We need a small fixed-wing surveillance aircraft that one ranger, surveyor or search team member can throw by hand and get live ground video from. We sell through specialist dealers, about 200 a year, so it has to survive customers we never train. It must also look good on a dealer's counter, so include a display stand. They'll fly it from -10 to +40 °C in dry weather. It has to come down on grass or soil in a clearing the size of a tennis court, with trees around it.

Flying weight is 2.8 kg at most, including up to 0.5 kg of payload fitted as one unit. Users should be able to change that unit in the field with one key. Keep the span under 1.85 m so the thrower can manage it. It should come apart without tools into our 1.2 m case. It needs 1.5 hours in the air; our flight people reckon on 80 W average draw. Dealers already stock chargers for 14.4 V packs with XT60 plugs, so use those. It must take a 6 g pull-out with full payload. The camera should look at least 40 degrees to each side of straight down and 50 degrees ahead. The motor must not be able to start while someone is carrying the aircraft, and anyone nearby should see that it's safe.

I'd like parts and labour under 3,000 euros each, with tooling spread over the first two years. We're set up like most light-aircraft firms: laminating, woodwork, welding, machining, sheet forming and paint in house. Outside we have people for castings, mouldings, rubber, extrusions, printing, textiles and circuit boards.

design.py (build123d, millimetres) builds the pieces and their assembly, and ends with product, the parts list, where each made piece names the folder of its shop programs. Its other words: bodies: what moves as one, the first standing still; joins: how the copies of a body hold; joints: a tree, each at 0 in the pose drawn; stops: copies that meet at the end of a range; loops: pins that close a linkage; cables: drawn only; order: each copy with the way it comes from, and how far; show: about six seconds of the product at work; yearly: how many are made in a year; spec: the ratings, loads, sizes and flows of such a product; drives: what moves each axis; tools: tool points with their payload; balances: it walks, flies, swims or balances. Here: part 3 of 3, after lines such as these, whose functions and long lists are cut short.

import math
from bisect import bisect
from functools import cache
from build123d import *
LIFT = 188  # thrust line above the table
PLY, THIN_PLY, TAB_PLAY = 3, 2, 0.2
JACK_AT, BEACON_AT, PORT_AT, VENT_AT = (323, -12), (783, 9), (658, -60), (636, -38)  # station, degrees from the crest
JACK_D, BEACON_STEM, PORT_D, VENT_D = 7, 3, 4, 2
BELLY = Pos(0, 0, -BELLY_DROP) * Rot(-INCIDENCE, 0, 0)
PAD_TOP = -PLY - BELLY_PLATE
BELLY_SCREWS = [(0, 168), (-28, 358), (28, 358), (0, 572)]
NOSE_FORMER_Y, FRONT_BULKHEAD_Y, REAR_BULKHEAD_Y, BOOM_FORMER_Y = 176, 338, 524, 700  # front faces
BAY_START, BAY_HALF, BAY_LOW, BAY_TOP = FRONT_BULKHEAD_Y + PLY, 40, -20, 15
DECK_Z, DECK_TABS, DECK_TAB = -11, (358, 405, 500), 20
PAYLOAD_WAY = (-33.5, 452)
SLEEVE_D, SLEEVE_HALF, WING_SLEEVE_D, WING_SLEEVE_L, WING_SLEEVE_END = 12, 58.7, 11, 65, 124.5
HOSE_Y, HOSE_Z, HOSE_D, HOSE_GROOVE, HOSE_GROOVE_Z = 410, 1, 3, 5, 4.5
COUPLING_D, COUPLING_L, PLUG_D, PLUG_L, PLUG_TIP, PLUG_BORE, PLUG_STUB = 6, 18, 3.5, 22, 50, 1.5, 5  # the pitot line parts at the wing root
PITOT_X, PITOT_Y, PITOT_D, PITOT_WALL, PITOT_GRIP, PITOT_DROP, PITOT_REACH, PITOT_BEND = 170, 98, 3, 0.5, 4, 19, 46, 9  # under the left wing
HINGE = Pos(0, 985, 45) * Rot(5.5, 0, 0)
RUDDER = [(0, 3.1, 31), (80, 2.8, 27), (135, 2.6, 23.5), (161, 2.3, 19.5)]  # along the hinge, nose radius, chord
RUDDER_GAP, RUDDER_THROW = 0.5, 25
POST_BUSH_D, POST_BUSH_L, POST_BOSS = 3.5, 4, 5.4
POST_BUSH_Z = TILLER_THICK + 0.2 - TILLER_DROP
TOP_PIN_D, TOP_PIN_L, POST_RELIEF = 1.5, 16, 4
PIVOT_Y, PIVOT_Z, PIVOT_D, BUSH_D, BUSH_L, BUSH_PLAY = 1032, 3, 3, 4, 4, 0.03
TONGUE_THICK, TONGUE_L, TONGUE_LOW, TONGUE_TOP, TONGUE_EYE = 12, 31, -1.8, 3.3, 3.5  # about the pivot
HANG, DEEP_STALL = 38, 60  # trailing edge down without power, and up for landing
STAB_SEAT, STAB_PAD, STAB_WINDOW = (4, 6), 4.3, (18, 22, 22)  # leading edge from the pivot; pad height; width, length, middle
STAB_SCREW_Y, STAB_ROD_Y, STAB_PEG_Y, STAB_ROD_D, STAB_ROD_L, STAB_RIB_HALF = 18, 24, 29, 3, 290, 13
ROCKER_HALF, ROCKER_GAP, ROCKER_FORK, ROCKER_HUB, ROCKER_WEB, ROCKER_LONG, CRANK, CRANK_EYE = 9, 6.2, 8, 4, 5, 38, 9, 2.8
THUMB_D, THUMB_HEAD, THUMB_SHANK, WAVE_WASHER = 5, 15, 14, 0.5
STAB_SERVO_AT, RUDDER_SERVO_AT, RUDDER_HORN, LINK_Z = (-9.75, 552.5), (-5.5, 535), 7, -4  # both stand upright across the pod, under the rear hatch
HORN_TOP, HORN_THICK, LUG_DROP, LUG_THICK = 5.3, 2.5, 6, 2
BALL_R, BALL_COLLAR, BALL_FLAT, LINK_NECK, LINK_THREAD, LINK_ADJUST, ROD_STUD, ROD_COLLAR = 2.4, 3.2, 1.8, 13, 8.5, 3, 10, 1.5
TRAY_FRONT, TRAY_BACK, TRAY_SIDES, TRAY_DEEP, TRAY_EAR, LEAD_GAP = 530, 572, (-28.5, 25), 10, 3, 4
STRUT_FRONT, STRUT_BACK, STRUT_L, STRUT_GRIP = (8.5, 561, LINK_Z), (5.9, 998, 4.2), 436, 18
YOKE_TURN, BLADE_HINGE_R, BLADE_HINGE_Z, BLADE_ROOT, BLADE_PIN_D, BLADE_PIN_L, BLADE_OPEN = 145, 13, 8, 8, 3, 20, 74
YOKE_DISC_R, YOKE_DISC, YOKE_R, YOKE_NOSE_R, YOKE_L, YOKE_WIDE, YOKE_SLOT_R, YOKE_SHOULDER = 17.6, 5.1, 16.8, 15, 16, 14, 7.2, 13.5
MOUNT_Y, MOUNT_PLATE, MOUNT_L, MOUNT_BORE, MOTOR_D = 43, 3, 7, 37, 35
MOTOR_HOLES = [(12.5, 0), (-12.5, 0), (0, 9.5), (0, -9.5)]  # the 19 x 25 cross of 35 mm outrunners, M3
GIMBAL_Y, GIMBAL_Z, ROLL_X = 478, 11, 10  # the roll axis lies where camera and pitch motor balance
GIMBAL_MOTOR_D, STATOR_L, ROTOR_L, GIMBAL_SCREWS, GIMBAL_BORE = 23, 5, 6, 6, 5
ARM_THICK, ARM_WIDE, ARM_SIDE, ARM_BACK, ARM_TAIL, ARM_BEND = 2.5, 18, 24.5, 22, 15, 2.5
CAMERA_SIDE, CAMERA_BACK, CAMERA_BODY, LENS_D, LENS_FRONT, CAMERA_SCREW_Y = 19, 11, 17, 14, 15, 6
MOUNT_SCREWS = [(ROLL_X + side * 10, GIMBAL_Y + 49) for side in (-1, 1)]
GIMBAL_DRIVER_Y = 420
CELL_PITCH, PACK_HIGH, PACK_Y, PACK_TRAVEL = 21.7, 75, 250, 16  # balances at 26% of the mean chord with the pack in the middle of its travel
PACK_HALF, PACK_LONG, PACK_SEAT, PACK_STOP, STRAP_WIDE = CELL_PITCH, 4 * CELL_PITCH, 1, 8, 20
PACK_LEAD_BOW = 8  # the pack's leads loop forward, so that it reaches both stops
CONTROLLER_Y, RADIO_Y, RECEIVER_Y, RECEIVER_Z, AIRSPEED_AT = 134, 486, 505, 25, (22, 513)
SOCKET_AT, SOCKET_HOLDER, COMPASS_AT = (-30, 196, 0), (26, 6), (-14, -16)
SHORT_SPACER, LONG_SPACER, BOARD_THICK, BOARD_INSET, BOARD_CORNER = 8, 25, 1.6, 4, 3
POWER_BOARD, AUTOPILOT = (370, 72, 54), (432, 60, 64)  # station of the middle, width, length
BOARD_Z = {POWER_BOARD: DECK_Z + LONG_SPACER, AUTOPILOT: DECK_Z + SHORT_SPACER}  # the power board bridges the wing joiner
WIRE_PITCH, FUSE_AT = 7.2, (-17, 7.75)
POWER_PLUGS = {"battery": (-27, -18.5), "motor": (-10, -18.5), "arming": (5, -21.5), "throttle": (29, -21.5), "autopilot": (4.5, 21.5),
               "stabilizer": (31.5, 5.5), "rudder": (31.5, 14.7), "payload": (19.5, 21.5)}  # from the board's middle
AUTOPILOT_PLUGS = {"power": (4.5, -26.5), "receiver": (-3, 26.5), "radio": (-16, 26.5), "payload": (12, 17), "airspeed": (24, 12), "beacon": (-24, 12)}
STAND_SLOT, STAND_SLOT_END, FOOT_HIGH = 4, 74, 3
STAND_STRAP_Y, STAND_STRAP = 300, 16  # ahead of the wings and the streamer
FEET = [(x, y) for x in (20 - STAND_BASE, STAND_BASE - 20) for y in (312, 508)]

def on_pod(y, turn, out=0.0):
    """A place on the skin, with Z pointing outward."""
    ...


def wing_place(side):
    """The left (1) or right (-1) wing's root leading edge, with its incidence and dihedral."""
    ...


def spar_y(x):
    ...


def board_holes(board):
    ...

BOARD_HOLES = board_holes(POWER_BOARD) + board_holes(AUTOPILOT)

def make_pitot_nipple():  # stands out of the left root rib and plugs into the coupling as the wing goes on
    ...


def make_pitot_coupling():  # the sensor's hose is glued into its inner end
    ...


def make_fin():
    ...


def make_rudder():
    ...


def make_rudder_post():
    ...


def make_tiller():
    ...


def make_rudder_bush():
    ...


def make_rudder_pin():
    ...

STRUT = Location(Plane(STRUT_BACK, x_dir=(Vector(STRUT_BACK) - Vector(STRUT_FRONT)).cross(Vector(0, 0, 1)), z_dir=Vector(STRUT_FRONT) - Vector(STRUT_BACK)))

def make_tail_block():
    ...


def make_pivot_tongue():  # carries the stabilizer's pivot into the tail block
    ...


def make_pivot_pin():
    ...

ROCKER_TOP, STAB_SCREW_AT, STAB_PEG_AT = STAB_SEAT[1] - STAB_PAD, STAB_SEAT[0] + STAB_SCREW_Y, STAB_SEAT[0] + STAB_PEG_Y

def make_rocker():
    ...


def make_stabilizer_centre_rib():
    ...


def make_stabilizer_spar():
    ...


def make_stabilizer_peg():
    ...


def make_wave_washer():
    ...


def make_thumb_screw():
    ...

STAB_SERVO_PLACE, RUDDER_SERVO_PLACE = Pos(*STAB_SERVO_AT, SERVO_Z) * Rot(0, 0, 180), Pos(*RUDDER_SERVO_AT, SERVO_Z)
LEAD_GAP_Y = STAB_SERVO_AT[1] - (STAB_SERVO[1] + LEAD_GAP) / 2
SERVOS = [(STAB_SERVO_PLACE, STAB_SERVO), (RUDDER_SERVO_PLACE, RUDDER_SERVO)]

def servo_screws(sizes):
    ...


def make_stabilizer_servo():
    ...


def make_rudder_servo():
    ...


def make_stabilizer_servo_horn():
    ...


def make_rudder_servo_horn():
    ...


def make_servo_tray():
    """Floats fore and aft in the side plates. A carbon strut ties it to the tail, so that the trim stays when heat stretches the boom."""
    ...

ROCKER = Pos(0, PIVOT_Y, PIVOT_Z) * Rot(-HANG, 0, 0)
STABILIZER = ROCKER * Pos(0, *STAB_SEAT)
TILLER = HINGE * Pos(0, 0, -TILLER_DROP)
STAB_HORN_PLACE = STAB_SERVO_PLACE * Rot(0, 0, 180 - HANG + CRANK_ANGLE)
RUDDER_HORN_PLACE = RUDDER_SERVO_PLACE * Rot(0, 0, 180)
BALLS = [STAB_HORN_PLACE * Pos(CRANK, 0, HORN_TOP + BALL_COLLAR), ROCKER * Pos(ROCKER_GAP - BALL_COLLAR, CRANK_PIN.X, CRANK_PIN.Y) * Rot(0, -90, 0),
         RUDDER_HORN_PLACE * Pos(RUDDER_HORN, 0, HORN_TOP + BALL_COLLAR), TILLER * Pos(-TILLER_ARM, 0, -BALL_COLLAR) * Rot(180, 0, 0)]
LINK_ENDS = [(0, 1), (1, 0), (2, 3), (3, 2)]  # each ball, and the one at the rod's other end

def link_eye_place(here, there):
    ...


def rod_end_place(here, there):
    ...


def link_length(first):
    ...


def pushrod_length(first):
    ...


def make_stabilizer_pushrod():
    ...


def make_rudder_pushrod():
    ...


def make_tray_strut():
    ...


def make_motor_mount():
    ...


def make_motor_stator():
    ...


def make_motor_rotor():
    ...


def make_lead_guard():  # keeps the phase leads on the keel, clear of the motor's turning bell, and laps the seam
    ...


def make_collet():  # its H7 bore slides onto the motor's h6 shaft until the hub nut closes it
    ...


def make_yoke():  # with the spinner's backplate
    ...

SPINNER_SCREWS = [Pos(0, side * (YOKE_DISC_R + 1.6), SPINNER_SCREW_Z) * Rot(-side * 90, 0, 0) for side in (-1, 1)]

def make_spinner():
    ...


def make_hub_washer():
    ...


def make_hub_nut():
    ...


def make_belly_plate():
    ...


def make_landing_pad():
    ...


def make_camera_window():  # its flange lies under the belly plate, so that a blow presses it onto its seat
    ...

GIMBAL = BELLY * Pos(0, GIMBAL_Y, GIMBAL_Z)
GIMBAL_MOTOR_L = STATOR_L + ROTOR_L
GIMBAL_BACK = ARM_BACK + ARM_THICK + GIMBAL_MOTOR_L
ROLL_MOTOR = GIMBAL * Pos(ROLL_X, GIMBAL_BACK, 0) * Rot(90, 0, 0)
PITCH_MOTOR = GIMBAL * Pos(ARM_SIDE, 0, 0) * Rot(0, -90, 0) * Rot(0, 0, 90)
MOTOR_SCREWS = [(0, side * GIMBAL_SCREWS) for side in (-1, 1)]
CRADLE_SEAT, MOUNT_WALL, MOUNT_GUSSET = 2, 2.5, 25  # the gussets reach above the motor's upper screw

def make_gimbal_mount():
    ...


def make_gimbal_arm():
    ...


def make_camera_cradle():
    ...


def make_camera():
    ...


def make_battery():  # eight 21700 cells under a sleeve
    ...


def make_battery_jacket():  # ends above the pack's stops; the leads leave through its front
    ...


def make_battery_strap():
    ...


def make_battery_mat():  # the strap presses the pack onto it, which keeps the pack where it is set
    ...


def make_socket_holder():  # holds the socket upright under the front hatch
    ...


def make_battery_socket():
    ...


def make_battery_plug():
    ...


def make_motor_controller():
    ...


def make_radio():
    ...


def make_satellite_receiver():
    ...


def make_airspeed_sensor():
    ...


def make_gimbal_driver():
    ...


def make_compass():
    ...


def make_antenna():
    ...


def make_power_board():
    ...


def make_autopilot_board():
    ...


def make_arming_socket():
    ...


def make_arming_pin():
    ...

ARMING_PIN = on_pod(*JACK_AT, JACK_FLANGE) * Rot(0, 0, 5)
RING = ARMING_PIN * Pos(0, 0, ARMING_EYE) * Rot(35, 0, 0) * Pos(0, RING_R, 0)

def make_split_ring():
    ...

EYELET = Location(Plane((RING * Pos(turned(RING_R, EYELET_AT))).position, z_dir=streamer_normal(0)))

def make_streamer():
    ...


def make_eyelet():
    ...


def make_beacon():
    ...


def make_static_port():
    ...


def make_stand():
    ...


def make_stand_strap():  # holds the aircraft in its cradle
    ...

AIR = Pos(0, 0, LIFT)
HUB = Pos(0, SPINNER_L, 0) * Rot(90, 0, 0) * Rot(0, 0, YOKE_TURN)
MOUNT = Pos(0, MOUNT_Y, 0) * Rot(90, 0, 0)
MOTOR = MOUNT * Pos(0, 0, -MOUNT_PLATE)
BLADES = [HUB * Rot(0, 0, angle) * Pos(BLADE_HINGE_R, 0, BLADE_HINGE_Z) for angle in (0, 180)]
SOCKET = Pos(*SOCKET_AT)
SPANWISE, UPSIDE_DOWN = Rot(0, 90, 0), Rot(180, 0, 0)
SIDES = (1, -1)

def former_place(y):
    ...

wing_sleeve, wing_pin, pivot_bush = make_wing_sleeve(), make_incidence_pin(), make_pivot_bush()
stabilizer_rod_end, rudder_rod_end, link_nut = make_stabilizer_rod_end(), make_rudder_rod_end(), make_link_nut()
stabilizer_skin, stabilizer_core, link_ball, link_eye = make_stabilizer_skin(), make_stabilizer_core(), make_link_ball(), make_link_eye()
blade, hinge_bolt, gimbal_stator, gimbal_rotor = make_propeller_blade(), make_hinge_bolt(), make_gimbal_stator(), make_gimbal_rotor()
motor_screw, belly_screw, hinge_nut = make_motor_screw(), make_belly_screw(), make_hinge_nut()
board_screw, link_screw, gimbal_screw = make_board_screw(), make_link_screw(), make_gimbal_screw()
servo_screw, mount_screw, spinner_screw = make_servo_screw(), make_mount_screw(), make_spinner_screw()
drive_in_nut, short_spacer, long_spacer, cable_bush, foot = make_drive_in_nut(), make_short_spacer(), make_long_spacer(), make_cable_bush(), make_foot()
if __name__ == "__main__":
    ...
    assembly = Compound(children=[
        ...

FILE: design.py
        AIR * Pos(PLUG_TIP, HOSE_Y, HOSE_Z) * SPANWISE * make_pitot_nipple(),  # Pitot nipple-1
        AIR * Pos(BAY_HALF + COUPLING_L / 2, HOSE_Y, HOSE_Z) * SPANWISE * make_pitot_coupling(),  # Pitot coupling-1
        AIR * make_fin(),  # Fin-1
        AIR * HINGE * make_rudder(),  # Rudder-1
        AIR * HINGE * make_rudder_post(),  # Rudder post-1
        AIR * HINGE * Pos(0, 0, POST_BUSH_Z + POST_BUSH_L / 2) * make_rudder_bush(),  # Rudder bush-1
        AIR * TILLER * make_tiller(),  # Tiller-1
        AIR * HINGE * Pos(0, 0, RUDDER[-1][0] - TOP_PIN_L / 2) * make_rudder_pin(),  # Rudder pin-1
        AIR * make_tail_block(),  # Tail block-1
        AIR * Pos(-TONGUE_THICK / 2, PIVOT_Y, PIVOT_Z) * Location(Plane.YZ) * make_pivot_tongue(),  # Pivot tongue-1
        *[AIR * ROCKER * Pos(side * (ROCKER_GAP - 0.1 - BUSH_L / 2), 0, 0) * SPANWISE * pivot_bush for side in SIDES],  # Pivot bush
        AIR * ROCKER * Pos(-ROCKER_HALF, 0, 0) * SPANWISE * make_pivot_pin(),  # Pivot pin-1
        AIR * ROCKER * make_rocker(),  # Rocker-1
        *[AIR * STABILIZER * Rot(0, angle, 0) * stabilizer_skin for angle in (0, 180)],  # Stabilizer skin
        AIR * STABILIZER * make_stabilizer_centre_rib(),  # Stabilizer centre rib-1
        *[AIR * STABILIZER * Rot(0, angle, 0) * stabilizer_core for angle in (0, 180)],  # Stabilizer core
        AIR * STABILIZER * Pos(-STAB_ROD_L / 2, STAB_ROD_Y, 0) * SPANWISE * make_stabilizer_spar(),  # Stabilizer spar-1
        AIR * ROCKER * Pos(0, STAB_PEG_AT, ROCKER_TOP - ROCKER_WEB) * make_stabilizer_peg(),  # Stabilizer peg-1
        AIR * STABILIZER * Pos(0, STAB_SCREW_Y, STAB_PAD) * make_wave_washer(),  # Wave washer-1
        AIR * STABILIZER * Pos(0, STAB_SCREW_Y, STAB_PAD + WAVE_WASHER) * make_thumb_screw(),  # Thumb screw-1
        AIR * make_servo_tray(),  # Servo tray-1
        AIR * STRUT * Pos(0, 0, STRUT_L / 2) * make_tray_strut(),  # Tray strut-1
        AIR * STAB_SERVO_PLACE * make_stabilizer_servo(),  # Stabilizer servo-1
        AIR * STAB_HORN_PLACE * make_stabilizer_servo_horn(),  # Stabilizer servo horn-1
        AIR * RUDDER_SERVO_PLACE * make_rudder_servo(),  # Rudder servo-1
        AIR * RUDDER_HORN_PLACE * make_rudder_servo_horn(),  # Rudder servo horn-1
        *[AIR * place * Pos(*at) * servo_screw for place, sizes in SERVOS for at in servo_screws(sizes)],  # Servo screw
        *[AIR * place * link_ball for place in BALLS],  # Link ball
        *[AIR * link_eye_place(here, there) * link_eye for here, there in LINK_ENDS],  # Link eye
        *[AIR * place * Pos(0, 0, BALL_FLAT) * link_screw for place in BALLS],  # Link screw
        *[AIR * rod_end_place(here, there) * stabilizer_rod_end for here, there in LINK_ENDS[:2]],  # Stabilizer rod end
        *[AIR * rod_end_place(here, there) * rudder_rod_end for here, there in LINK_ENDS[2:]],  # Rudder rod end
        *[AIR * rod_end_place(here, there) * Pos(0, 0, -LINK_ADJUST) * link_nut for here, there in LINK_ENDS],  # Link nut
        AIR * link_eye_place(0, 1) * Pos(link_length(0) / 2, 0, 0) * SPANWISE * make_stabilizer_pushrod(),  # Stabilizer pushrod-1
        AIR * link_eye_place(2, 3) * Pos(link_length(2) / 2, 0, 0) * SPANWISE * make_rudder_pushrod(),  # Rudder pushrod-1
        AIR * MOUNT * make_motor_mount(),  # Motor mount-1
        AIR * MOTOR * make_motor_stator(),  # Motor stator-1
        AIR * MOTOR * make_motor_rotor(),  # Motor rotor-1
        *[AIR * MOUNT * Pos(*at) * motor_screw for at in MOTOR_HOLES],  # Motor screw
        AIR * make_lead_guard(),  # Lead guard-1
        AIR * HUB * make_collet(),  # Collet-1
        AIR * HUB * make_yoke(),  # Yoke-1
        AIR * HUB * Pos(0, 0, YOKE_L) * make_hub_washer(),  # Hub washer-1
        AIR * HUB * Pos(0, 0, YOKE_L + 1.6) * make_hub_nut(),  # Hub nut-1
        AIR * HUB * make_spinner(),  # Spinner-1
        *[AIR * HUB * place * spinner_screw for place in SPINNER_SCREWS],  # Spinner screw
        *[AIR * place * blade for place in BLADES],  # Propeller blade
        *[AIR * place * Pos(0, YOKE_WIDE / 2, 0) * Rot(-90, 0, 0) * hinge_bolt for place in BLADES],  # Hinge bolt
        *[AIR * place * Pos(0, -YOKE_WIDE / 2, 0) * Rot(90, 0, 0) * hinge_nut for place in BLADES],  # Hinge nut
        AIR * BELLY * Pos(0, 0, PAD_TOP) * make_belly_plate(),  # Belly plate-1
        AIR * BELLY * Pos(0, 0, PAD_TOP) * make_landing_pad(),  # Landing pad-1
        *[AIR * BELLY * Pos(*at, PAD_TOP) * UPSIDE_DOWN * belly_screw for at in BELLY_SCREWS],  # Belly screw
        AIR * BELLY * Pos(0, GIMBAL_Y, PAD_TOP) * make_camera_window(),  # Camera window-1
        AIR * GIMBAL * make_gimbal_mount(),  # Gimbal mount-1
        *[AIR * BELLY * Pos(*at, PAD_TOP) * UPSIDE_DOWN * mount_screw for at in MOUNT_SCREWS],  # Mount screw
        *[AIR * place * gimbal_stator for place in (ROLL_MOTOR, PITCH_MOTOR)],  # Gimbal stator
        *[AIR * place * gimbal_rotor for place in (ROLL_MOTOR, PITCH_MOTOR)],  # Gimbal rotor
        AIR * GIMBAL * make_gimbal_arm(),  # Gimbal arm-1
        AIR * ROLL_MOTOR * Pos(0, 0, GIMBAL_MOTOR_L + ARM_THICK) * cable_bush,  # Cable bush-1
        AIR * PITCH_MOTOR * Pos(0, 0, -ARM_THICK) * UPSIDE_DOWN * cable_bush,  # Cable bush-2
        AIR * GIMBAL * make_camera_cradle(),  # Camera cradle-1
        AIR * GIMBAL * make_camera(),  # Camera-1
        *[AIR * ROLL_MOTOR * Pos(*at, -MOUNT_WALL) * UPSIDE_DOWN * gimbal_screw for at in MOTOR_SCREWS],  # Gimbal screw
        *[AIR * ROLL_MOTOR * Pos(*at, GIMBAL_MOTOR_L + ARM_THICK) * gimbal_screw for at in MOTOR_SCREWS],  # Gimbal screw
        *[AIR * PITCH_MOTOR * Pos(*at, -ARM_THICK) * UPSIDE_DOWN * gimbal_screw for at in MOTOR_SCREWS],  # Gimbal screw
        *[AIR * PITCH_MOTOR * Pos(*at, GIMBAL_MOTOR_L + CRADLE_SEAT) * gimbal_screw for at in MOTOR_SCREWS],  # Gimbal screw
        *[AIR * GIMBAL * Pos(0, side * CAMERA_SCREW_Y, CAMERA_BACK + 2) * gimbal_screw for side in SIDES],  # Gimbal screw
        AIR * BELLY * Pos(0, GIMBAL_DRIVER_Y, -PLY) * make_gimbal_driver(),  # Gimbal driver-1
        AIR * BELLY * Pos(0, PACK_Y, 0) * make_battery_mat(),  # Battery mat-1
        AIR * BELLY * Pos(0, PACK_Y, PACK_SEAT) * make_battery(),  # Battery-1
        AIR * BELLY * Pos(0, PACK_Y, PACK_SEAT) * make_battery_jacket(),  # Battery jacket-1
        AIR * BELLY * Pos(0, PACK_Y, 0) * make_battery_strap(),  # Battery strap-1
        AIR * make_socket_holder(),  # Socket holder-1
        AIR * SOCKET * make_battery_socket(),  # Battery socket-1
        AIR * SOCKET * Pos(0, 0, 8) * make_battery_plug(),  # Battery plug-1
        AIR * BELLY * Pos(0, CONTROLLER_Y, 0) * make_motor_controller(),  # Motor controller-1
        AIR * Pos(0, POWER_BOARD[0], BOARD_Z[POWER_BOARD]) * make_power_board(),  # Power board-1
        AIR * Pos(0, AUTOPILOT[0], BOARD_Z[AUTOPILOT]) * make_autopilot_board(),  # Autopilot board-1
        *[AIR * Pos(*at, DECK_Z) * long_spacer for at in board_holes(POWER_BOARD)],  # Long spacer
        *[AIR * Pos(*at, DECK_Z) * short_spacer for at in board_holes(AUTOPILOT)],  # Short spacer
        *[AIR * Pos(*at, DECK_Z - THIN_PLY) * UPSIDE_DOWN * board_screw for at in BOARD_HOLES],  # Board screw
        *[AIR * Pos(*at, z + BOARD_THICK) * board_screw for board, z in BOARD_Z.items() for at in board_holes(board)],  # Board screw
        AIR * Pos(0, RADIO_Y, DECK_Z) * make_radio(),  # Radio-1
        AIR * Pos(0, RECEIVER_Y, RECEIVER_Z) * make_satellite_receiver(),  # Satellite receiver-1
        AIR * Pos(*AIRSPEED_AT, DECK_Z) * make_airspeed_sensor(),  # Airspeed sensor-1
        AIR * former_place(BOOM_FORMER_Y) * Pos(17, -6, PLY) * make_antenna(),  # Antenna-1
        AIR * former_place(BOOM_FORMER_Y) * Pos(*COMPASS_AT, PLY) * make_compass(),  # Compass-1
        AIR * on_pod(*BEACON_AT) * make_beacon(),  # Beacon-1
        AIR * on_pod(*PORT_AT) * make_static_port(),  # Static port-1
        AIR * on_pod(*JACK_AT) * make_arming_socket(),  # Arming socket-1
        AIR * ARMING_PIN * make_arming_pin(),  # Arming pin-1
        AIR * RING * make_split_ring(),  # Split ring-1
        AIR * make_streamer(),  # Streamer-1
        AIR * EYELET * make_eyelet(),  # Eyelet-1
        Location() * make_stand(),  # Stand-1
        AIR * Pos(0, STAND_STRAP_Y, 0) * make_stand_strap(),  # Stand strap-1
        *[Pos(x, y, FOOT_HIGH) * foot for x, y in FEET],  # Foot
    ])


def spot(place):
    """A point or a place of the aircraft, in the product's frame."""
    point = place.position if isinstance(place, Location) else Vector(place)
    return [round(v, 3) for v in (point.X, point.Y, point.Z + LIFT)]


def unit_way(way):
    return [round(v, 5) for v in Vector(way).normalized()]


def copies(name, *numbers):
    return [f"{name}-{number}" for number in numbers or [1]]


def made(name, material, finish, **more):
    return {name: {"folder": name.lower().replace(" ", "_"), "material": material, "finish": finish, **more}}


def bought(name, what, material=None, finish=None, grams=None, **more):
    return {name: {"bought": what, **{key: value for key, value in (("material", material), ("finish", finish), ("grams", grams)) if value}, **more}}


def thread(diameter, pitch, start, end, male=False):
    return {"male": male, "d": diameter, "pitch": pitch, "from": list(start), "to": list(end)}


def hinge(name, on, moves, place, axis, **more):
    return {"name": name, "type": "hinge", "on": on, "moves": moves, "at": spot(place), "axis": unit_way(axis), **more}


def put(*names, way=None, travel=80, **more):
    return {"put": list(names), **({"from": unit_way(way), "travel": travel} if way else {}), **more}


def lead(diameter, finish, *corners, frame=Location(), bodies=()):
    """A cable along straight runs between corners, with bends of four diameters' radius where the runs allow."""
    points = [(frame * Pos(*corner)).position for corner in corners]
    on = [*bodies, *[bodies[-1] if bodies else "airframe"] * len(points)]
    through = [(on[0], points[0], points[1] - points[0])]
    for k in range(1, len(points) - 1):
        before, after = points[k] - points[k - 1], points[k + 1] - points[k]
        room = min(before.length * (0.98 if k == 1 else 0.49), after.length * (0.98 if k == len(points) - 2 else 0.49))
        back = min(4 * diameter * math.tan(math.radians(before.get_angle(after)) / 2), room)
        through += [(on[k], points[k] - before.normalized() * back, before), (on[k], points[k] + after.normalized() * back, after)]
    through.append((on[len(points) - 1], points[-1], points[-1] - points[-2]))
    apart = [step for step, following in zip(through[1:], through[2:]) if (following[1] - step[1]).length > diameter and (step[1] - points[0]).length > diameter]
    return {"d": diameter, "finish": finish, "through": [[body, spot(point), unit_way(way)] for body, point, way in (through[0], *apart, through[-1])]}


def plug(board, name, rise=0.0, along=0.0):
    x, y = (POWER_PLUGS if board is POWER_BOARD else AUTOPILOT_PLUGS)[name]
    return x, board[0] + y + along, BOARD_Z[board] + BOARD_THICK + rise


def rising(board, name, rise, along=0.0):
    return plug(board, name, 0, along), plug(board, name, rise, along)


def under(place, *point):
    return tuple((place * Pos(*point)).position)


GREY, DARK_RED, BLACK, WHITE, WOOD, CARBON = "#c4c8cb paint", "#7a1f1c paint", "#141414 plastic", "white plastic", "birch", "#1d1e20 plastic"
ALUMINIUM, RED_WIRE, BLACK_WIRE, HOSE = "aluminium 6061-T6", "red rubber", "black rubber", "white rubber"
MOTOR_NAME = "brushless outrunner motor 35 x 36, 750 rpm/V, 14.4 V 400 W, sensorless, 5 mm shaft in two ball bearings"
STAB_SERVO_NAME = "digital servo 35.5 x 15, 6 V, 0.9 N m, steel gears 320:1, ball bearings, magnetic encoder, with horn"
RUDDER_SERVO_NAME = "digital servo 23 x 12, 6 V, 0.36 N m, metal gears 280:1, potentiometer, with horn"
GIMBAL_MOTOR_NAME = "brushless gimbal motor 23 x 11, 12 V, hollow shaft, ball bearings, magnetic encoder"
STREAMER_NAME = "woven warning streamer 22 x 110, with a 4 mm eyelet"
UP, DOWN, LEFT, RIGHT, FORWARD, AFT = (0, 0, 1), (0, 0, -1), (1, 0, 0), (-1, 0, 0), (0, -1, 0), (0, 1, 0)
BELLY_UP, BELLY_AFT, HINGE_UP, STAB_UP = Plane(BELLY).z_dir, Plane(BELLY).y_dir, Plane(HINGE).z_dir, Plane(ROCKER).z_dir
FULL_THRUST, PULL_OUT_LIFT, LIFT_AT = 16, 166, 350  # newtons; newtons at 6 g with the full payload; the arm that gives 29 N m at each root
ROD_THREAD = thread(2, 0.4, (0, 0, -ROD_STUD), (0, 0, 0), male=True)
HANDS = {1: ("Left", 1), -1: ("Right", 2)}


def wing_joins(side):
    hand, n = HANDS[side]
    upper, lower, root, core = (f"{hand} {piece}-1" for piece in ("wing upper skin", "wing lower skin", "root rib", "wing core"))
    web, caps = f"Spar web-{n}", [f"Upper spar cap-{n}", f"Lower spar cap-{n}"]
    pairs = [(upper, lower), *zip((upper, lower), caps), *[(root, piece) for piece in (f"Incidence pin-{n}", f"Wing sleeve-{n}", web, *caps)],
             *[(web, piece) for piece in (core, *caps)], *[(skin, piece) for skin in (upper, lower) for piece in (root, core)]]
    return [[*pair, "glue"] for pair in pairs] + [[root, f"Side plate-{n}", "snap"]]


def wing_steps(side):
    hand, n = HANDS[side]
    up = Plane(wing_place(side)).z_dir
    pitot = [put("Pitot holder-1", way=up), put("Pitot tube-1", way=-up), put("Pitot nipple-1", way=RIGHT)] if side > 0 else []
    return [{"group": f"{hand} wing", "steps": [
        put(f"{hand} wing lower skin-1"),
        *[put(piece, way=up) for piece in (f"Lower spar cap-{n}", f"{hand} wing core-1", f"{hand} root rib-1", f"Spar web-{n}", f"Upper spar cap-{n}")],
        put(f"Wing sleeve-{n}", f"Incidence pin-{n}", way=(-side, 0, 0), travel=110), *pitot, put(f"{hand} wing upper skin-1", way=up)]},
        put(f"@{hand} wing", way=(side, 0, 0), travel=120)]

def pushrod_steps(surface, first):
    way = BALLS[first + 1].position - BALLS[first].position
    return {"group": f"{surface} pushrod", "steps": [put(f"{surface} pushrod-1"), *[step for n, end in ((1, -way), (2, way)) for step in (
        put(f"{surface} rod end-{n}", way=end), put(f"Link nut-{first + n}", way=end), put(f"Link eye-{first + n}", f"Link ball-{first + n}", way=end))]]}


def heavy_leads(finish, pole):
    """Battery to socket to power board to motor controller, in 14 AWG along the right wall; both pairs end in XT60 plugs at the board."""
    (x, y, z), shift, turn = SOCKET_AT, pole * WIRE_PITCH / 2, FRONT_BULKHEAD_Y - 25
    inlet, outlet = (Vector(plug(POWER_BOARD, name, 4)) + Vector(way * shift, -8, 0) for name, way in (("battery", -1), ("motor", 1)))
    pack, controller = under(BELLY, 6 - 2 * shift, PACK_Y - PACK_LONG / 2, PACK_HIGH - 2), under(BELLY, 2.5 * pole - 3, CONTROLLER_Y + 25, 4.5)
    low, wall = -23 + 2 * pole, -35 + 2 * pole
    return [lead(3.5, finish, pack, (pack[0], y + shift - PACK_LEAD_BOW, pack[2]), (x, y + shift, pack[2]), (x, y + shift, z + 17)),
            lead(3.5, finish, (x, y + shift, z - 8), (x, y + shift, low), (inlet.X - 4, 268, low), (inlet.X - 2, turn, inlet.Z), tuple(inlet)),
            lead(3.5, finish, tuple(outlet), (outlet.X, turn, outlet.Z), (wall, turn, -32), (wall, 200, -32), (controller[0], 180, -32), controller)]


def phase_lead(finish, x):
    """From the motor controller's bullet socket, under the lead guard and up to the stator's rim."""
    rim = math.sqrt((MOTOR_D / 2) ** 2 - x * x)
    return lead(3.5, finish, under(BELLY, x, CONTROLLER_Y - 25, 4), (x, 92, -34), (x, 52.9, -22.6), (x, 51, -rim))


def payload_lead(finish, place, *start):
    """A lead down through the deck to the gimbal driver; place counts from the middle one."""
    x, y = PAYLOAD_WAY[0], PAYLOAD_WAY[1] + 5 * place
    return lead(2, finish, *start, (x, y, start[-1][2]), (x, y, -24), *[under(BELLY, 5 + 5 * place, GIMBAL_DRIVER_Y - 8, z) for z in (18, 4)])


def servo_leads(finish, core):
    """One of the three cores to each servo: minus, plus and pulse. They swing inboard of the wing's catch."""
    up, along = 1.3 * core, -2 * core
    return [lead(1.2, finish, *rising(POWER_BOARD, name, 14 + z / 2 + up, along), (16, 434, z + 22 + up), (32, 490, z + 8 + up), (32, 515, z + up), (32, LEAD_GAP_Y, z + up),
                 (x - up, LEAD_GAP_Y, z + up), (x - up, LEAD_GAP_Y, up - 36), (x - 10, LEAD_GAP_Y + side * LEAD_GAP / 2, up - 36))
            for name, x, z, side in (("stabilizer", 15, 0, 1), ("rudder", 7, 5, -1))]


product = {
    "name": "Hand-launched fixed-wing surveillance UAV",
    "yearly": 200,
    "balances": True,
    "pieces": {
        **made("Fuselage left", "PC", GREY), **made("Fuselage right", "PC", GREY),
        **made("Nose lap", "PC", "clear"), **made("Crest lap", "PC", "clear"), **made("Keel lap", "PC", "clear"), **made("Lead guard", "PA12", BLACK),
        **made("Front hatch", "PA12", GREY), **made("Rear hatch", "PA12", GREY),
        **made("Front hatch frame", "PA12", BLACK), **made("Rear hatch frame", "PA12", BLACK),
        **made("Nose former", "plywood", WOOD), **made("Front bulkhead", "plywood", WOOD), **made("Rear bulkhead", "plywood", WOOD),
        **made("Boom former", "plywood", WOOD), **made("Side plate", "plywood", WOOD), **made("Deck", "plywood", WOOD), **made("Floor rim", "plywood", WOOD),
        **made("Floor", "plywood", "black paint"), **made("Belly plate", "plywood", "black paint"), **made("Landing pad", "foam", BLACK),
        **made("Left wing upper skin", "PC", GREY), **made("Left wing lower skin", "PC", GREY),
        **made("Right wing upper skin", "PC", GREY), **made("Right wing lower skin", "PC", GREY),
        **made("Left root rib", "PA12", GREY), **made("Right root rib", "PA12", GREY), **made("Spar web", "spruce", "spruce"),
        **made("Left wing core", "foam", WHITE), **made("Right wing core", "foam", WHITE), **made("Stabilizer core", "foam", WHITE),
        **made("Incidence pin", "stainless steel 303", "stainless steel"), **made("Pitot nipple", "brass C360", "brass"),
        **made("Pitot holder", "PA12", BLACK), **made("Pitot tube", "stainless steel 304", "stainless steel"),
        **made("Fin", "PA12", GREY), **made("Rudder", "PA12", GREY), **made("Rudder post", "stainless steel 303", "stainless steel"),
        **made("Tiller", ALUMINIUM, "aluminium"), **made("Tail block", "PA12", GREY), **made("Pivot tongue", "aluminium 7075-T6", "aluminium"),
        **made("Rocker", "aluminium 7075-T6", "gold anodised", threads=[thread(3, 0.5, (0, STAB_SCREW_AT, ROCKER_TOP), (0, STAB_SCREW_AT, ROCKER_TOP - ROCKER_WEB))]),
        **made("Stabilizer skin", "PC", DARK_RED), **made("Stabilizer centre rib", "PA12", DARK_RED),
        **made("Thumb screw", "brass C360", "brass", threads=[thread(3, 0.5, (0, 0, -THUMB_SHANK), (0, 0, -2), male=True)]),
        **made("Socket holder", "PA12", BLACK), **made("Servo tray", "PA12", BLACK), **made("Motor mount", ALUMINIUM, "aluminium"), **made("Collet", "aluminium 7075-T6", "aluminium"),
        **made("Yoke", ALUMINIUM, "aluminium"), **made("Spinner", "PA12", "black paint"),
        **made("Camera window", "PC", "clear"), **made("Gimbal mount", "PA12", BLACK), **made("Gimbal arm", "aluminium 5052-H32", "aluminium"),
        **made("Camera cradle", "PA12", BLACK), **made("Power board", "FR4", "green plastic"), **made("Autopilot board", "FR4", "green plastic"),
        **made("Arming pin", "brass C360", "brass"), **made("Static port", "brass C360", "brass"), **made("Stand", "acrylic", "clear"),
        **bought("Magnet", "MAGNET 6x3"), **bought("Foot", "FOOT 10x3", finish="clear"),
        **bought("Rudder pin", "ISO2338 1.5x16"), **bought("Pivot pin", "ISO2338 3x18"), **bought("Stabilizer peg", "ISO2338 3x10"),
        **bought("Motor screw", "ISO7380 M3x8"), **bought("Belly screw", "ISO7380 M3x6"), **bought("Board screw", "ISO7380 M2.5x5"),
        **bought("Link screw", "ISO4762 M2x8"), **bought("Gimbal screw", "ISO7045 M2x6"), **bought("Spinner screw", "ISO10642 M2x6"),
        **bought("Link nut", "ISO4032 M2"), **bought("Servo screw", "TAPPING 2.2x9.5"), **bought("Mount screw", "TAPPING 2.9x9.5"),
        **bought("Hub washer", "ISO7089 M8"), **bought("Hub nut", "ISO10511 M8x1"), **bought("Hinge nut", "ISO10511 M3"), **bought("Wave washer", "DIN137 M3"),
        **bought("Hinge bolt", "propeller hinge bolt M3 x 20, plain for 13, class 12.9, zinc flake", "alloy steel 42CrMo4", "zinc steel", 1.5,
                 threads=[thread(BLADE_PIN_D, 0.5, (0, 0, -BLADE_PIN_L), (0, 0, 1 - YOKE_WIDE), male=True)]),
        **bought("Drive-in nut", "drive-in nut M3", "mild steel S235", "zinc steel", 0.6, threads=[thread(3, 0.5, (0, 0, 1), (0, 0, 0.2 - PLY))]),
        **bought("Short spacer", f"hexagon spacer M2.5 x {SHORT_SPACER}, female", ALUMINIUM, "aluminium", 0.3, threads=[thread(2.5, 0.45, (0, 0, 0), (0, 0, SHORT_SPACER))]),
        **bought("Long spacer", f"hexagon spacer M2.5 x {LONG_SPACER}, female", ALUMINIUM, "aluminium", 0.9, threads=[thread(2.5, 0.45, (0, 0, 0), (0, 0, LONG_SPACER))]),
        **bought("Centre sleeve", "glass-epoxy tube 12 x 10.1, cut to 117.4", "glass-fibre epoxy", "#c9c59a plastic", 7),
        **bought("Wing sleeve", f"brass tube 11 x 10.1, cut to {WING_SLEEVE_L}", "brass C260", "brass", 8.2),
        **bought("Wing joiner", "pultruded carbon rod 10, cut to 250", "carbon fibre", CARBON, 30),
        **bought("Pitot coupling", f"EPDM hose 6 x 3, cut to {COUPLING_L}", "rubber", "black rubber", 0.5),
        **bought("Upper spar cap", "pultruded carbon strip 10 x 0.5, cut to 714", "carbon fibre", CARBON, 5.5),
        **bought("Lower spar cap", "pultruded carbon strip 10 x 0.5, cut to 714", "carbon fibre", CARBON, 5.5),
        **bought("Stabilizer spar", "pultruded carbon rod 3, cut to 290", "carbon fibre", CARBON, 3.2),
        **bought("Stabilizer pushrod", f"pultruded carbon tube 6 x 4, cut to {pushrod_length(0)}", "carbon fibre", CARBON, 10.8),
        **bought("Rudder pushrod", f"pultruded carbon tube 4 x 2.5, cut to {pushrod_length(2)}", "carbon fibre", CARBON, 5),
        **bought("Tray strut", f"pultruded carbon tube 4 x 2.5, cut to {STRUT_L}", "carbon fibre", CARBON, 5.2),
        **bought("Stabilizer rod end", "threaded pushrod end M2 for a 4 mm bore", "stainless steel 303", "stainless steel", 1.7, threads=[ROD_THREAD]),
        **bought("Rudder rod end", "threaded pushrod end M2 for a 2.5 mm bore", "stainless steel 303", "stainless steel", 0.8, threads=[ROD_THREAD]),
        **bought("Pivot bush", "bronze bush 3 x 4 x 4", "phosphor bronze", "bronze", 0.2),
        **bought("Rudder bush", "bronze bush 2.5 x 3.5 x 4", "phosphor bronze", "bronze", 0.2),
        **bought("Link ball", "ball link 4.8 for M2", "brass C360", "brass", 0.4),
        **bought("Link eye", "ball link 4.8 for M2", "PA6-GF30", BLACK, 0.3, threads=[thread(2, 0.4, (LINK_NECK, 0, 0), (LINK_NECK - LINK_THREAD, 0, 0))]),
        **bought("Stabilizer servo", STAB_SERVO_NAME, "aluminium 6061-T6", BLACK, 38),
        **bought("Stabilizer servo horn", STAB_SERVO_NAME, ALUMINIUM, "aluminium", 2, threads=[thread(2, 0.4, (CRANK, 0, HORN_TOP), (CRANK, 0, HORN_TOP - HORN_THICK))]),
        **bought("Rudder servo", RUDDER_SERVO_NAME, "PA6-GF30", BLACK, 18),
        **bought("Rudder servo horn", RUDDER_SERVO_NAME, ALUMINIUM, "aluminium", 2, threads=[thread(2, 0.4, (RUDDER_HORN, 0, HORN_TOP), (RUDDER_HORN, 0, HORN_TOP - HORN_THICK))]),
        **bought("Motor stator", MOTOR_NAME, ALUMINIUM, "copper", 62, threads=[thread(3, 0.5, (x, y, 0), (x, y, -6)) for x, y in MOTOR_HOLES]),
        **bought("Motor rotor", MOTOR_NAME, "mild steel S235", "blackened steel", 48),
        **bought("Propeller blade", "folding propeller blade 11 x 7 inch, 8 mm root, 3 mm bore", "carbon-filled polyamide", "#3a3c3e plastic", 7),
        **bought("Gimbal stator", GIMBAL_MOTOR_NAME, ALUMINIUM, "blackened steel", 10, threads=[thread(2, 0.4, (x, y, 0), (x, y, STATOR_L - 0.5)) for x, y in MOTOR_SCREWS]),
        **bought("Gimbal rotor", GIMBAL_MOTOR_NAME, "mild steel S235", "blackened steel", 9, threads=[thread(2, 0.4, (x, y, GIMBAL_MOTOR_L), (x, y, GIMBAL_MOTOR_L - 4.5)) for x, y in MOTOR_SCREWS]),
        **bought("Camera", "daylight video camera 19 x 19 with inertial sensor and M12 lens, 12 V 2 W", ALUMINIUM, BLACK, 22,
                 threads=[thread(2, 0.4, (0, y, CAMERA_BACK), (0, y, CAMERA_BACK - 4.5)) for y in (-CAMERA_SCREW_Y, CAMERA_SCREW_Y)]),
        **bought("Cable bush", "cable grommet bush for a 5 mm hole", "TPE", BLACK, 0.1),
        **bought("Gimbal driver", "two-axis brushless motor controller board with video encoder, 12 V 3 W", "FR4", BLACK, 12),
        **bought("Battery", "lithium-ion battery pack 4S2P 21700, 14.4 V 10 Ah, 50 A, with delayed protection circuit and thermistor", "lithium-ion cells", "#2455a4 plastic", 600),
        **bought("Battery strap", "hook-and-loop strap 20 x 300", "fabric", BLACK, 4, flexible=True),
        **bought("Battery jacket", "self-adhesive closed-cell foam jacket 2 thick, for a 4S2P 21700 pack", "foam", BLACK, 10, flexible=True),
        **bought("Stand strap", "hook-and-loop strap 16 x 750", "fabric", BLACK, 8, flexible=True),
        **bought("Battery mat", "self-adhesive non-slip battery mat, 1 thick", "silicone", BLACK, 5),
        **bought("Battery socket", "XT60 panel socket, 60 A", "PA6", "yellow plastic", 5), **bought("Battery plug", "XT60 plug, 60 A", "PA6", "yellow plastic", 4),
        **bought("Motor controller", "brushless motor controller 14.4 V 40 A with brake, heat sink and bullet sockets", ALUMINIUM, "blackened steel", 36),
        **bought("Radio", "digital radio module 2.4 GHz for video and control, 5 V 4 W", ALUMINIUM, "aluminium", 38),
        **bought("Satellite receiver", "GNSS receiver with patch antenna, 5 V 0.3 W", "FR4", "#d8cfb8 plastic", 16),
        **bought("Compass", "three-axis magnetometer module, I2C, 5 V", "FR4", BLACK, 1),
        **bought("Airspeed sensor", "differential pressure sensor, I2C, 5 V", "PBT-GF30", BLACK, 4),
        **bought("Antenna", "adhesive dipole antenna 2.4 GHz", "FR4", BLACK, 1),
        **bought("Beacon", "infrared LED beacon 5 V 0.2 W", "PC", BLACK, 1),
        **bought("Arming socket", "sealed 3.5 mm jack socket with an isolated changeover contact", "brass C360", "brass", 3),
        **bought("Split ring", "split ring 27", "spring steel", "nickel", 0.9),
        **bought("Streamer", STREAMER_NAME, "fabric", "#c8201c plastic", 2, flexible=True), **bought("Eyelet", STREAMER_NAME, "brass C260", "nickel", 0.2),
    },
    "bodies": {
        "airframe": ["Fuselage left-1"],
        "propeller": ["Motor rotor-1", "Collet-1", "Yoke-1", "Hub washer-1", "Hub nut-1", "Spinner-1", *copies("Spinner screw", 1, 2),
                      *copies("Hinge bolt", 1, 2), *copies("Hinge nut", 1, 2)],
        "first blade": ["Propeller blade-1"],
        "second blade": ["Propeller blade-2"],
        "stabilizer": ["Rocker-1", "Pivot pin-1", *copies("Stabilizer skin", 1, 2), "Stabilizer centre rib-1", *copies("Stabilizer core", 1, 2),
                       "Stabilizer spar-1", "Stabilizer peg-1", "Wave washer-1", "Thumb screw-1", "Link ball-2", "Link screw-2"],
        "stabilizer pushrod": ["Stabilizer pushrod-1", *copies("Stabilizer rod end", 1, 2), *copies("Link nut", 1, 2), *copies("Link eye", 1, 2)],
        "stabilizer horn": ["Stabilizer servo horn-1", "Link ball-1", "Link screw-1"],
        "rudder": ["Rudder-1", "Rudder post-1", "Tiller-1", "Link ball-4", "Link screw-4"],
        "rudder pushrod": ["Rudder pushrod-1", *copies("Rudder rod end", 1, 2), *copies("Link nut", 3, 4), *copies("Link eye", 3, 4)],
        "rudder horn": ["Rudder servo horn-1", "Link ball-3", "Link screw-3"],
        "gimbal arm": ["Gimbal rotor-1", "Gimbal arm-1", "Gimbal stator-2", *copies("Gimbal screw", 3, 4, 5, 6), *copies("Cable bush", 1, 2)],
        "camera": ["Gimbal rotor-2", "Camera cradle-1", "Camera-1", *copies("Gimbal screw", 7, 8, 9, 10)],
    },
    "joins": [
        ["Fuselage left-1", "Fuselage right-1", "glue"],
        *[[f"Fuselage {hand}-1", f"{piece}-1", "glue"] for hand in ("left", "right") for piece in (
            "Motor mount", "Nose former", "Front bulkhead", "Rear bulkhead", "Boom former", "Floor", "Front hatch frame", "Rear hatch frame", "Centre sleeve", "Fin", "Tail block",
            "Nose lap", "Crest lap", "Keel lap", "Lead guard", "Floor rim")],
        *[[f"Side plate-{n}", f"{piece}-1", "glue"] for n in (1, 2) for piece in ("Front bulkhead", "Rear bulkhead", "Deck", "Centre sleeve")],
        *[["Floor-1", f"{piece}-1", "glue"] for piece in ("Nose former", "Front bulkhead", "Rear bulkhead", "Floor rim", "Battery mat")],
        *[["Deck-1", f"{end} bulkhead-1", "glue"] for end in ("Front", "Rear")],
        *[["Floor-1", nut, "glue"] for nut in copies("Drive-in nut", 1, 2, 3, 4)],
        *[[f"{piece}-1", f"Magnet-{n + 1}", "glue"] for n, piece in enumerate(
            piece for piece in ("Front hatch", "Rear hatch", "Front hatch frame", "Rear hatch frame") for _ in range(2))],
        *[[f"Magnet-{n}", f"Magnet-{n + 4}", "magnet"] for n in (1, 2, 3, 4)],
        *wing_joins(1), *wing_joins(-1),
        *[[f"{one}-1", f"{other}-1", "glue"] for one, other in (
            ("Left wing lower skin", "Pitot holder"), ("Pitot holder", "Pitot tube"), ("Fin", "Rudder pin"), ("Rudder", "Rudder post"), ("Tiller", "Rudder post"),
            ("Left root rib", "Pitot nipple"), ("Side plate", "Pitot coupling"), ("Fin", "Rudder bush"), ("Servo tray", "Tray strut"), ("Tail block", "Tray strut"),
            ("Boom former", "Compass"), ("Fuselage right", "Socket holder"), ("Socket holder", "Battery socket"), ("Rear hatch frame", "Arming socket"),
            ("Boom former", "Antenna"), ("Fuselage left", "Beacon"), ("Fuselage right", "Static port"), ("Belly plate", "Landing pad"), ("Belly plate", "Camera window"))],
        # These units sit on foam tape and peel off for exchange
        *[[f"{seat}-1", f"{piece}-1", "glue"] for seat, piece in (
            ("Floor", "Motor controller"), ("Deck", "Radio"), ("Deck", "Airspeed sensor"), ("Rear hatch frame", "Satellite receiver"), ("Belly plate", "Gimbal driver"))],
        ["Stabilizer skin-1", "Stabilizer skin-2", "glue"],
        *[[piece, inner, "glue"] for piece in ("Stabilizer skin-1", "Stabilizer skin-2", "Stabilizer spar-1") for inner in ("Stabilizer centre rib-1", *copies("Stabilizer core", 1, 2))],
        *[[f"{surface} rod end-{n}", f"{surface} pushrod-1", "glue"] for surface in ("Stabilizer", "Rudder") for n in (1, 2)],
        *[[bush, "Pivot tongue-1", "press"] for bush in copies("Pivot bush", 1, 2)],
        ["Pivot tongue-1", "Tail block-1", "glue"], ["Pivot pin-1", "Rocker-1", "press"], ["Stabilizer peg-1", "Rocker-1", "press"],
        *[["Gimbal arm-1", bush, "press"] for bush in copies("Cable bush", 1, 2)],
        ["Collet-1", "Motor rotor-1", "clamp"],  # the hub nut closes it through the yoke's cone; there is no cross screw
        ["Battery plug-1", "Battery socket-1", "press"], ["Arming pin-1", "Arming socket-1", "press"],  # plugs, held by their contact springs
        ["Pitot nipple-1", "Pitot coupling-1", "press"],
        ["Battery jacket-1", "Battery-1", "glue"], ["Battery strap-1", "Battery jacket-1", "tie"], ["Battery strap-1", "Floor-1", "tie"],  # closed by hook and loop
        ["Split ring-1", "Arming pin-1", "linked"], ["Split ring-1", "Eyelet-1", "linked"],
        ["Stand strap-1", "Fuselage left-1", "tie"], ["Stand strap-1", "Stand-1", "glue"],  # stuck under the base; the loop through its slots carries the pull
        ["Landing pad-1", "Stand-1", "rests"], *[["Stand-1", foot, "glue"] for foot in copies("Foot", 1, 2, 3, 4)],
    ],
    "joints": [
        hinge("propeller", "airframe", "propeller", HUB, FORWARD, after={"first blade": BLADE_OPEN, "second blade": BLADE_OPEN}),
        *[hinge(name, "propeller", name, place, -Plane(place).y_dir, range=[0, BLADE_OPEN], holds_by="load") for name, place in zip(("first blade", "second blade"), BLADES)],
        hinge("stabilizer", "airframe", "stabilizer", ROCKER, LEFT, range=[-2, HANG + DEEP_STALL]),  # level at HANG
        {**hinge("stabilizer pushrod", "stabilizer", "stabilizer pushrod", BALLS[1], LEFT), "type": "ball"},
        hinge("stabilizer horn", "airframe", "stabilizer horn", STAB_SERVO_PLACE, UP),
        hinge("rudder", "airframe", "rudder", HINGE, HINGE_UP, range=[-RUDDER_THROW, RUDDER_THROW]),
        {**hinge("rudder pushrod", "rudder", "rudder pushrod", BALLS[3], UP), "type": "ball"},
        hinge("rudder horn", "airframe", "rudder horn", RUDDER_SERVO_PLACE, UP),
        hinge("camera roll", "airframe", "gimbal arm", ROLL_MOTOR, BELLY_AFT, range=[-45, 45]),
        hinge("camera pitch", "gimbal arm", "camera", GIMBAL, RIGHT, range=[0, 90]),  # 0 looks down; at 90 it is parked inside for landing
    ],
    "stops": [{"joint": name, "at": BLADE_OPEN, "between": [f"Propeller blade-{n}", "Yoke-1"]} for n, name in ((1, "first blade"), (2, "second blade"))],
    "loops": [{"between": ["stabilizer pushrod", "stabilizer horn"], "type": "ball", "at": spot(BALLS[0]), "axis": UP},
              {"between": ["rudder pushrod", "rudder horn"], "type": "ball", "at": spot(BALLS[2]), "axis": UP}],
    "drives": [
        {"joint": "propeller", "by": ["Motor stator-1", "Motor rotor-1"], "rated": 0.3, "peak": 0.45, "speed": 54000},
        {"joint": "stabilizer", "by": ["Stabilizer servo-1", "Stabilizer servo horn-1"], "rated": 0.3, "peak": 0.9, "speed": 400},
        {"joint": "rudder", "by": ["Rudder servo-1", "Rudder servo horn-1"], "rated": 0.1, "peak": 0.29, "speed": 400},
        {"joint": "camera roll", "by": ["Gimbal stator-1", "Gimbal rotor-1"], "rated": 0.02, "peak": 0.04, "speed": 100},
        {"joint": "camera pitch", "by": ["Gimbal stator-2", "Gimbal rotor-2"], "rated": 0.02, "peak": 0.04, "speed": 100},
    ],
    "tools": [{"on": "Belly plate-1", "at": spot(BELLY * Pos(0, 400, -PLY)), "payload_kg": 0.5}],  # the belly module is the payload, changed whole by four screws
    # Battery 14.4 V, 50 A: XT60 plugs, power board (shunt, 40 A blade fuse in a holder, arming switch), motor controller 40 A, three phases to the motor (36 A at its peak); 14 AWG.
    # The three converters branch off ahead of that fuse, through a 5 A fuse of their own. The pack cuts out only after 1 s at 120 A, so a motor fault leaves the controls alive.
    # The arming pin throws the socket's contact over, which holds the switch in the motor controller's supply off through 220 ohms; the servos keep their power.
    # 6 V, 3 A from the power board: stabilizer servo (2 A stalled) and rudder servo (0.8 A), each with its own driver and position sensor; 24 AWG.
    # 12 V, 1 A from the power board, on the harness's only five-pin plug: gimbal driver, which feeds both gimbal motors, their encoders and the camera through the hollow shafts.
    # 5 V, 2 A from the power board: autopilot (3.3 V for its controller, inertial sensor and barometer), radio, GNSS receiver, compass, airspeed sensor, beacon; 26 AWG.
    # The autopilot's flat lead also carries throttle, servo pulses, battery voltage and current, and the arming state; the throttle lead runs along the left wall.
    # With the pin out the autopilot gives no throttle until 0.2 s after the throw, and none after touchdown until the pin has been back in.
    # The gimbal driver takes its commands from the autopilot and sends its video to the radio. The two white hoses lead from pitot tube and static port to the airspeed sensor.
    "cables": [
        *heavy_leads(RED_WIRE, 1), *heavy_leads(BLACK_WIRE, -1),
        phase_lead(RED_WIRE, -4), phase_lead("yellow rubber", 0), phase_lead(BLACK_WIRE, 4),
        lead(1.6, "white rubber", *rising(POWER_BOARD, "throttle", 9), (34, 334, 22), (34, 214, 7), (8, 176, -26), under(BELLY, 8, CONTROLLER_Y + 25, 3)),
        lead(1.6, BLACK_WIRE, *rising(POWER_BOARD, "arming", 20), under(on_pod(*JACK_AT), 0, JACK_D / 2, -16)),
        lead(1.2, "grey rubber", *rising(POWER_BOARD, "autopilot", 11), (*plug(AUTOPILOT, "power")[:2], plug(POWER_BOARD, "autopilot", 11)[2]), plug(AUTOPILOT, "power")),
        *servo_leads(BLACK_WIRE, -1), *servo_leads(RED_WIRE, 0), *servo_leads("orange rubber", 1),
        payload_lead(RED_WIRE, -1, *rising(POWER_BOARD, "payload", 10)),
        payload_lead(BLACK_WIRE, 0, *rising(AUTOPILOT, "payload", 10)),
        payload_lead("blue rubber", 1, (-24, RADIO_Y - 10, DECK_Z + 12), (-24, RADIO_Y - 10, 13)),
        lead(2.4, BLACK_WIRE, *rising(AUTOPILOT, "receiver", 29), (-3, RECEIVER_Y - 15, RECEIVER_Z + 2.5)),
        lead(1.4, BLACK_WIRE, *rising(AUTOPILOT, "receiver", 16), (-12, 516, 17.5), (-24, 560, 14), (-23, 670, -14), (COMPASS_AT[0] - 4, BOOM_FORMER_Y - 3, COMPASS_AT[1])),
        lead(2.4, BLACK_WIRE, *rising(AUTOPILOT, "radio", 12), (-16, RADIO_Y - 6, 10.6), (-16, RADIO_Y - 6, DECK_Z + 12)),
        lead(1.8, BLACK_WIRE, *rising(AUTOPILOT, "airspeed", 8), *[(AIRSPEED_AT[0], AIRSPEED_AT[1] - 6, z) for z in (6, DECK_Z + 7)]),
        lead(1.4, BLACK_WIRE, *rising(AUTOPILOT, "beacon", 16), (-6, 516, 17.5), (-2, 600, 20), (0, 700, 17), under(on_pod(*BEACON_AT), 0, -1.5, -3)),
        lead(1.2, "grey rubber", (10, RADIO_Y + 10, DECK_Z + 12), (10, RADIO_Y + 10, 14), (14, 520, 18), (17, 600, 18), (17, 680, 5), (17, BOOM_FORMER_Y - 1.2, 5)),
        lead(1.6, BLACK_WIRE, (-17, GIMBAL_DRIVER_Y - GIMBAL_Y, -10), (-29, GIMBAL_DRIVER_Y - GIMBAL_Y, -6), (-29, 26, -2), (ROLL_X - 11, GIMBAL_BACK - 2.5, -2), frame=GIMBAL),
        lead(1.2, BLACK_WIRE, (-10, GIMBAL_DRIVER_Y - GIMBAL_Y, -7), (-10, GIMBAL_DRIVER_Y - GIMBAL_Y, 4), (-26, -28, 4), (-26, 34, 4), (-4, 44, 4), (ROLL_X, 44, -0.7),
             (ROLL_X, 18, -0.7), (22, 18, 0), (22, 11.4, 0), frame=GIMBAL, bodies=["airframe"] * 6 + ["gimbal arm"]),
        lead(1, BLACK_WIRE, (-6, GIMBAL_DRIVER_Y - GIMBAL_Y, -7), (-6, GIMBAL_DRIVER_Y - GIMBAL_Y, 7), (-24, -28, 7), (-24, 34, 7), (-4, 44, 7), (ROLL_X, 44, 0.8), (ROLL_X, 18.5, 0.8),
             (21, 17, 12), (31, 0, 12), (31, 0, 0), (CAMERA_SIDE / 2, 0, 0), frame=GIMBAL, bodies=["airframe"] * 6 + ["gimbal arm"] * 4 + ["camera"]),
        lead(HOSE_D, HOSE, under(wing_place(1), PITOT_X - 1, PITOT_Y, 7.5), (PLUG_TIP + PLUG_L, HOSE_Y, HOSE_Z)),
        lead(HOSE_D, HOSE, (BAY_HALF + 5, HOSE_Y, HOSE_Z), (22, HOSE_Y, HOSE_Z + 1), (19, 440, 12), (AIRSPEED_AT[0] + 4, AIRSPEED_AT[1], 12),
             (AIRSPEED_AT[0] + 4, AIRSPEED_AT[1], DECK_Z + 11)),
        lead(HOSE_D, HOSE, under(on_pod(*PORT_AT), 0, 0, -7), under(on_pod(*PORT_AT), 0, 0, -19), (-18, 610, 20), (-6, 530, 18), (AIRSPEED_AT[0] - 4, AIRSPEED_AT[1], 14),
             (AIRSPEED_AT[0] - 4, AIRSPEED_AT[1], DECK_Z + 11)),
    ],
    # Shells and skins are glued lying in their forming tools, which keep them true. A straight driver reaches the screws of boards and servos through the rear hatch.
    "order": [
        put("Fuselage left-1"), put("Nose lap-1", "Crest lap-1", "Keel lap-1", way=RIGHT),
        {"group": "motor", "steps": [put("Motor mount-1"), put("Motor stator-1", "Motor rotor-1", way=AFT), put(*copies("Motor screw", 1, 2, 3, 4), way=FORWARD)]},
        put("@motor", way=RIGHT), put("Lead guard-1", way=RIGHT), put("Nose former-1", way=RIGHT, travel=120),
        {"group": "front frame", "steps": [put("Front hatch frame-1"), put(*copies("Magnet", 5, 6), way=UP)]},
        {"group": "rear frame", "steps": [put("Rear hatch frame-1"), put(*copies("Magnet", 7, 8), way=UP), put("Satellite receiver-1", way=UP)]},
        put("@front frame", way=RIGHT, travel=120), put("@rear frame", way=RIGHT, travel=120),
        {"group": "servos", "steps": [
            put("Servo tray-1"), put("Stabilizer servo-1", "Stabilizer servo horn-1", way=UP), put(*copies("Servo screw", 1, 2), way=UP),
            put("Rudder servo-1", "Rudder servo horn-1", way=UP), put(*copies("Servo screw", 3, 4), way=UP)]},
        {"group": "frame", "steps": [
            put("Deck-1"), put(*copies("Long spacer", 1, 2, 3, 4), *copies("Short spacer", 1, 2, 3, 4), way=UP), put(*copies("Board screw", *range(1, 9)), way=DOWN),
            put("Side plate-1", way=LEFT), put("Side plate-2", way=RIGHT), put("Front bulkhead-1", way=FORWARD), put("Rear bulkhead-1", way=AFT),
            put("Centre sleeve-1", way=LEFT, travel=130), put("Autopilot board-1", way=UP), put(*copies("Board screw", *range(13, 17)), way=UP),
            put("Radio-1", "Airspeed sensor-1", way=UP), put("@servos", way=AFT)]},
        put("@frame", path=[[-3, 0, 0], [-5, 0, -6], [-130, 0, 0]]),
        {"group": "antenna former", "steps": [put("Boom former-1"), put("Antenna-1", "Compass-1", way=FORWARD)]},
        put("@antenna former", way=RIGHT),
        {"group": "tail", "steps": [
            put("Pivot tongue-1"), put("Pivot bush-1", way=LEFT), put("Pivot bush-2", way=RIGHT), put("Rocker-1", way=AFT), put("Pivot pin-1", way=RIGHT),
            put("Stabilizer peg-1", way=STAB_UP), put("Tail block-1", way=FORWARD), put("Tray strut-1", way=Plane(STRUT).z_dir)]},
        put("@tail", way=RIGHT),
        {"group": "fin", "steps": [
            put("Fin-1"), put("Rudder bush-1", way=-HINGE_UP), put("Rudder-1", way=Plane(HINGE).y_dir), put("Rudder pin-1", way=HINGE_UP),
            put("Rudder post-1", way=-HINGE_UP), put("Tiller-1", way=-HINGE_UP)]},
        put("@fin", way=RIGHT),
        pushrod_steps("Stabilizer", 0), put("@Stabilizer pushrod", way=RIGHT), put("Link screw-1", way=UP, travel=12), put("Link screw-2", way=RIGHT),
        pushrod_steps("Rudder", 2), put("@Rudder pushrod", way=RIGHT), put("Link screw-3", way=UP, travel=12), put("Link screw-4", way=-HINGE_UP, travel=12),
        {"group": "right half", "steps": [put("Fuselage right-1"), put("Socket holder-1", way=LEFT), put("Battery socket-1", path=[[0, 0, 10], [80, 0, 0]])]},
        put("@right half", way=RIGHT, travel=100),
        {"group": "floor", "steps": [put("Floor-1"), put("Floor rim-1", *copies("Drive-in nut", 1, 2, 3, 4), way=BELLY_UP), put("Motor controller-1", "Battery mat-1", way=BELLY_UP)]},
        put("@floor", way=-BELLY_UP), put("Pitot coupling-1", way=LEFT),
        put("Power board-1", path=[[0, 0, 2], [0, 34, 0], [0, 0, 80]]), put(*copies("Board screw", *range(9, 13)), way=UP),
        put("Beacon-1", way=Plane(on_pod(*BEACON_AT)).z_dir), put("Static port-1", way=Plane(on_pod(*PORT_AT)).z_dir), put("Arming socket-1", way=Plane(ARMING_PIN).z_dir),
        {"group": "pack", "steps": [put("Battery-1"), put("Battery jacket-1", way=BELLY_UP)]},
        put("@pack", path=[[0, 0, 4], [0, -22, 1], [0, 0, 120]]), put("Battery strap-1", in_place="tied"), put("Battery plug-1", path=[[0, 0, 8], [3, 0, 0], [0, -4, 0], [12, 0, 0], [0, 0, 80]]),
        {"group": "gimbal", "steps": [
            put("Gimbal stator-2", "Gimbal rotor-2"), put("Camera cradle-1", way=RIGHT), put(*copies("Gimbal screw", 7, 8), way=RIGHT),
            put("Camera-1", way=RIGHT), put(*copies("Gimbal screw", 9, 10), way=BELLY_UP)]},
        {"group": "gimbal arm", "steps": [
            put("Gimbal stator-1", "Gimbal rotor-1"), put("Gimbal arm-1", way=-BELLY_AFT), put(*copies("Gimbal screw", 3, 4), "Cable bush-1", way=-BELLY_AFT),
            put("@gimbal", way=RIGHT), put(*copies("Gimbal screw", 5, 6), "Cable bush-2", way=LEFT),
            put("Gimbal mount-1", way=BELLY_AFT), put(*copies("Gimbal screw", 1, 2), way=BELLY_AFT)]},
        {"group": "belly module", "steps": [
            put("Belly plate-1"), put("Camera window-1", way=-BELLY_UP), put("Gimbal driver-1", way=BELLY_UP), put("@gimbal arm", way=BELLY_UP),
            put("Landing pad-1", way=-BELLY_UP), put(*copies("Mount screw", 1, 2), way=-BELLY_UP)]},
        put("@belly module", way=-BELLY_UP), put(*copies("Belly screw", 1, 2, 3, 4), way=-BELLY_UP),
        *[put(f"{piece}-1", way=FORWARD) for piece in ("Collet", "Yoke", "Hub washer", "Hub nut", "Spinner")],
        *[put(f"Spinner screw-{n + 1}", way=Plane(HUB * place).z_dir) for n, place in enumerate(SPINNER_SCREWS)],
        *[step for n, place in enumerate(BLADES) for step in (
            put(f"Propeller blade-{n + 1}", way=Plane(place).x_dir), put(f"Hinge nut-{n + 1}", way=-Plane(place).y_dir), put(f"Hinge bolt-{n + 1}", way=Plane(place).y_dir))],
        {"group": "stabilizer frame", "steps": [put("Stabilizer spar-1"), put("Stabilizer centre rib-1", way=LEFT, travel=170), put(*copies("Stabilizer core", 1, 2), way=STAB_UP)]},
        {"group": "stabilizer", "steps": [put("Stabilizer skin-2"), put("@stabilizer frame", way=STAB_UP), put("Stabilizer skin-1", way=STAB_UP)]},
        put("@stabilizer", way=STAB_UP), put("Wave washer-1", way=STAB_UP), put("Thumb screw-1", way=STAB_UP),
        put("Wing joiner-1", way=LEFT, travel=200), *wing_steps(1), *wing_steps(-1),
        {"group": "front hatch", "steps": [put("Front hatch-1"), put(*copies("Magnet", 1, 2), way=DOWN)]},
        {"group": "rear hatch", "steps": [put("Rear hatch-1"), put(*copies("Magnet", 3, 4), way=DOWN)]},
        put("@front hatch", way=UP), put("@rear hatch", way=UP),
        put("Arming pin-1", way=Plane(ARMING_PIN).z_dir), put("Split ring-1", in_place="threaded"), put("Streamer-1", "Eyelet-1", in_place="threaded"),
        {"group": "stand", "steps": [put("Stand-1"), put(*copies("Foot", 1, 2, 3, 4), way=DOWN)]},
        put("@stand", way=DOWN), put("Stand strap-1", in_place="tied"),
    ],
    "show": [
        {"move": {"first blade": BLADE_OPEN, "second blade": BLADE_OPEN, "stabilizer": HANG}, "seconds": 0.8},
        {"move": {"propeller": 1080, "rudder": RUDDER_THROW, "camera roll": 35, "camera pitch": 15}, "seconds": 1.3, "steady": True},
        {"move": {"propeller": 2520, "rudder": -RUDDER_THROW, "camera roll": -25, "camera pitch": 40}, "seconds": 1.6, "steady": True},
        {"move": {"propeller": 2880, "rudder": 0, "camera roll": 0, "camera pitch": 0}, "seconds": 0.9},
        {"move": {"first blade": 0, "second blade": 0, "stabilizer": HANG + DEEP_STALL}, "seconds": 0.7},
        {"move": {"stabilizer": 0}, "seconds": 0.8},
    ],
    # 2200 g of aircraft, and an estimated 1130 g of stand with its strap
    "spec": {"size": [1650, None, None], "grams": 3330, "volts": 14.4, "watts": 80, "run_hours": 1.5,
             "loads": [{"on": "Yoke-1", "newtons": FULL_THRUST, "way": FORWARD, "at": spot(HUB)},
                       *[{"on": f"Spar web-{n}", "newtons": PULL_OUT_LIFT / 2, "way": UP, "at": spot(wing_place(side) * Pos(side * LIFT_AT, spar_y(LIFT_AT), 0))}
                         for side, (_, n) in HANDS.items()]]},
}
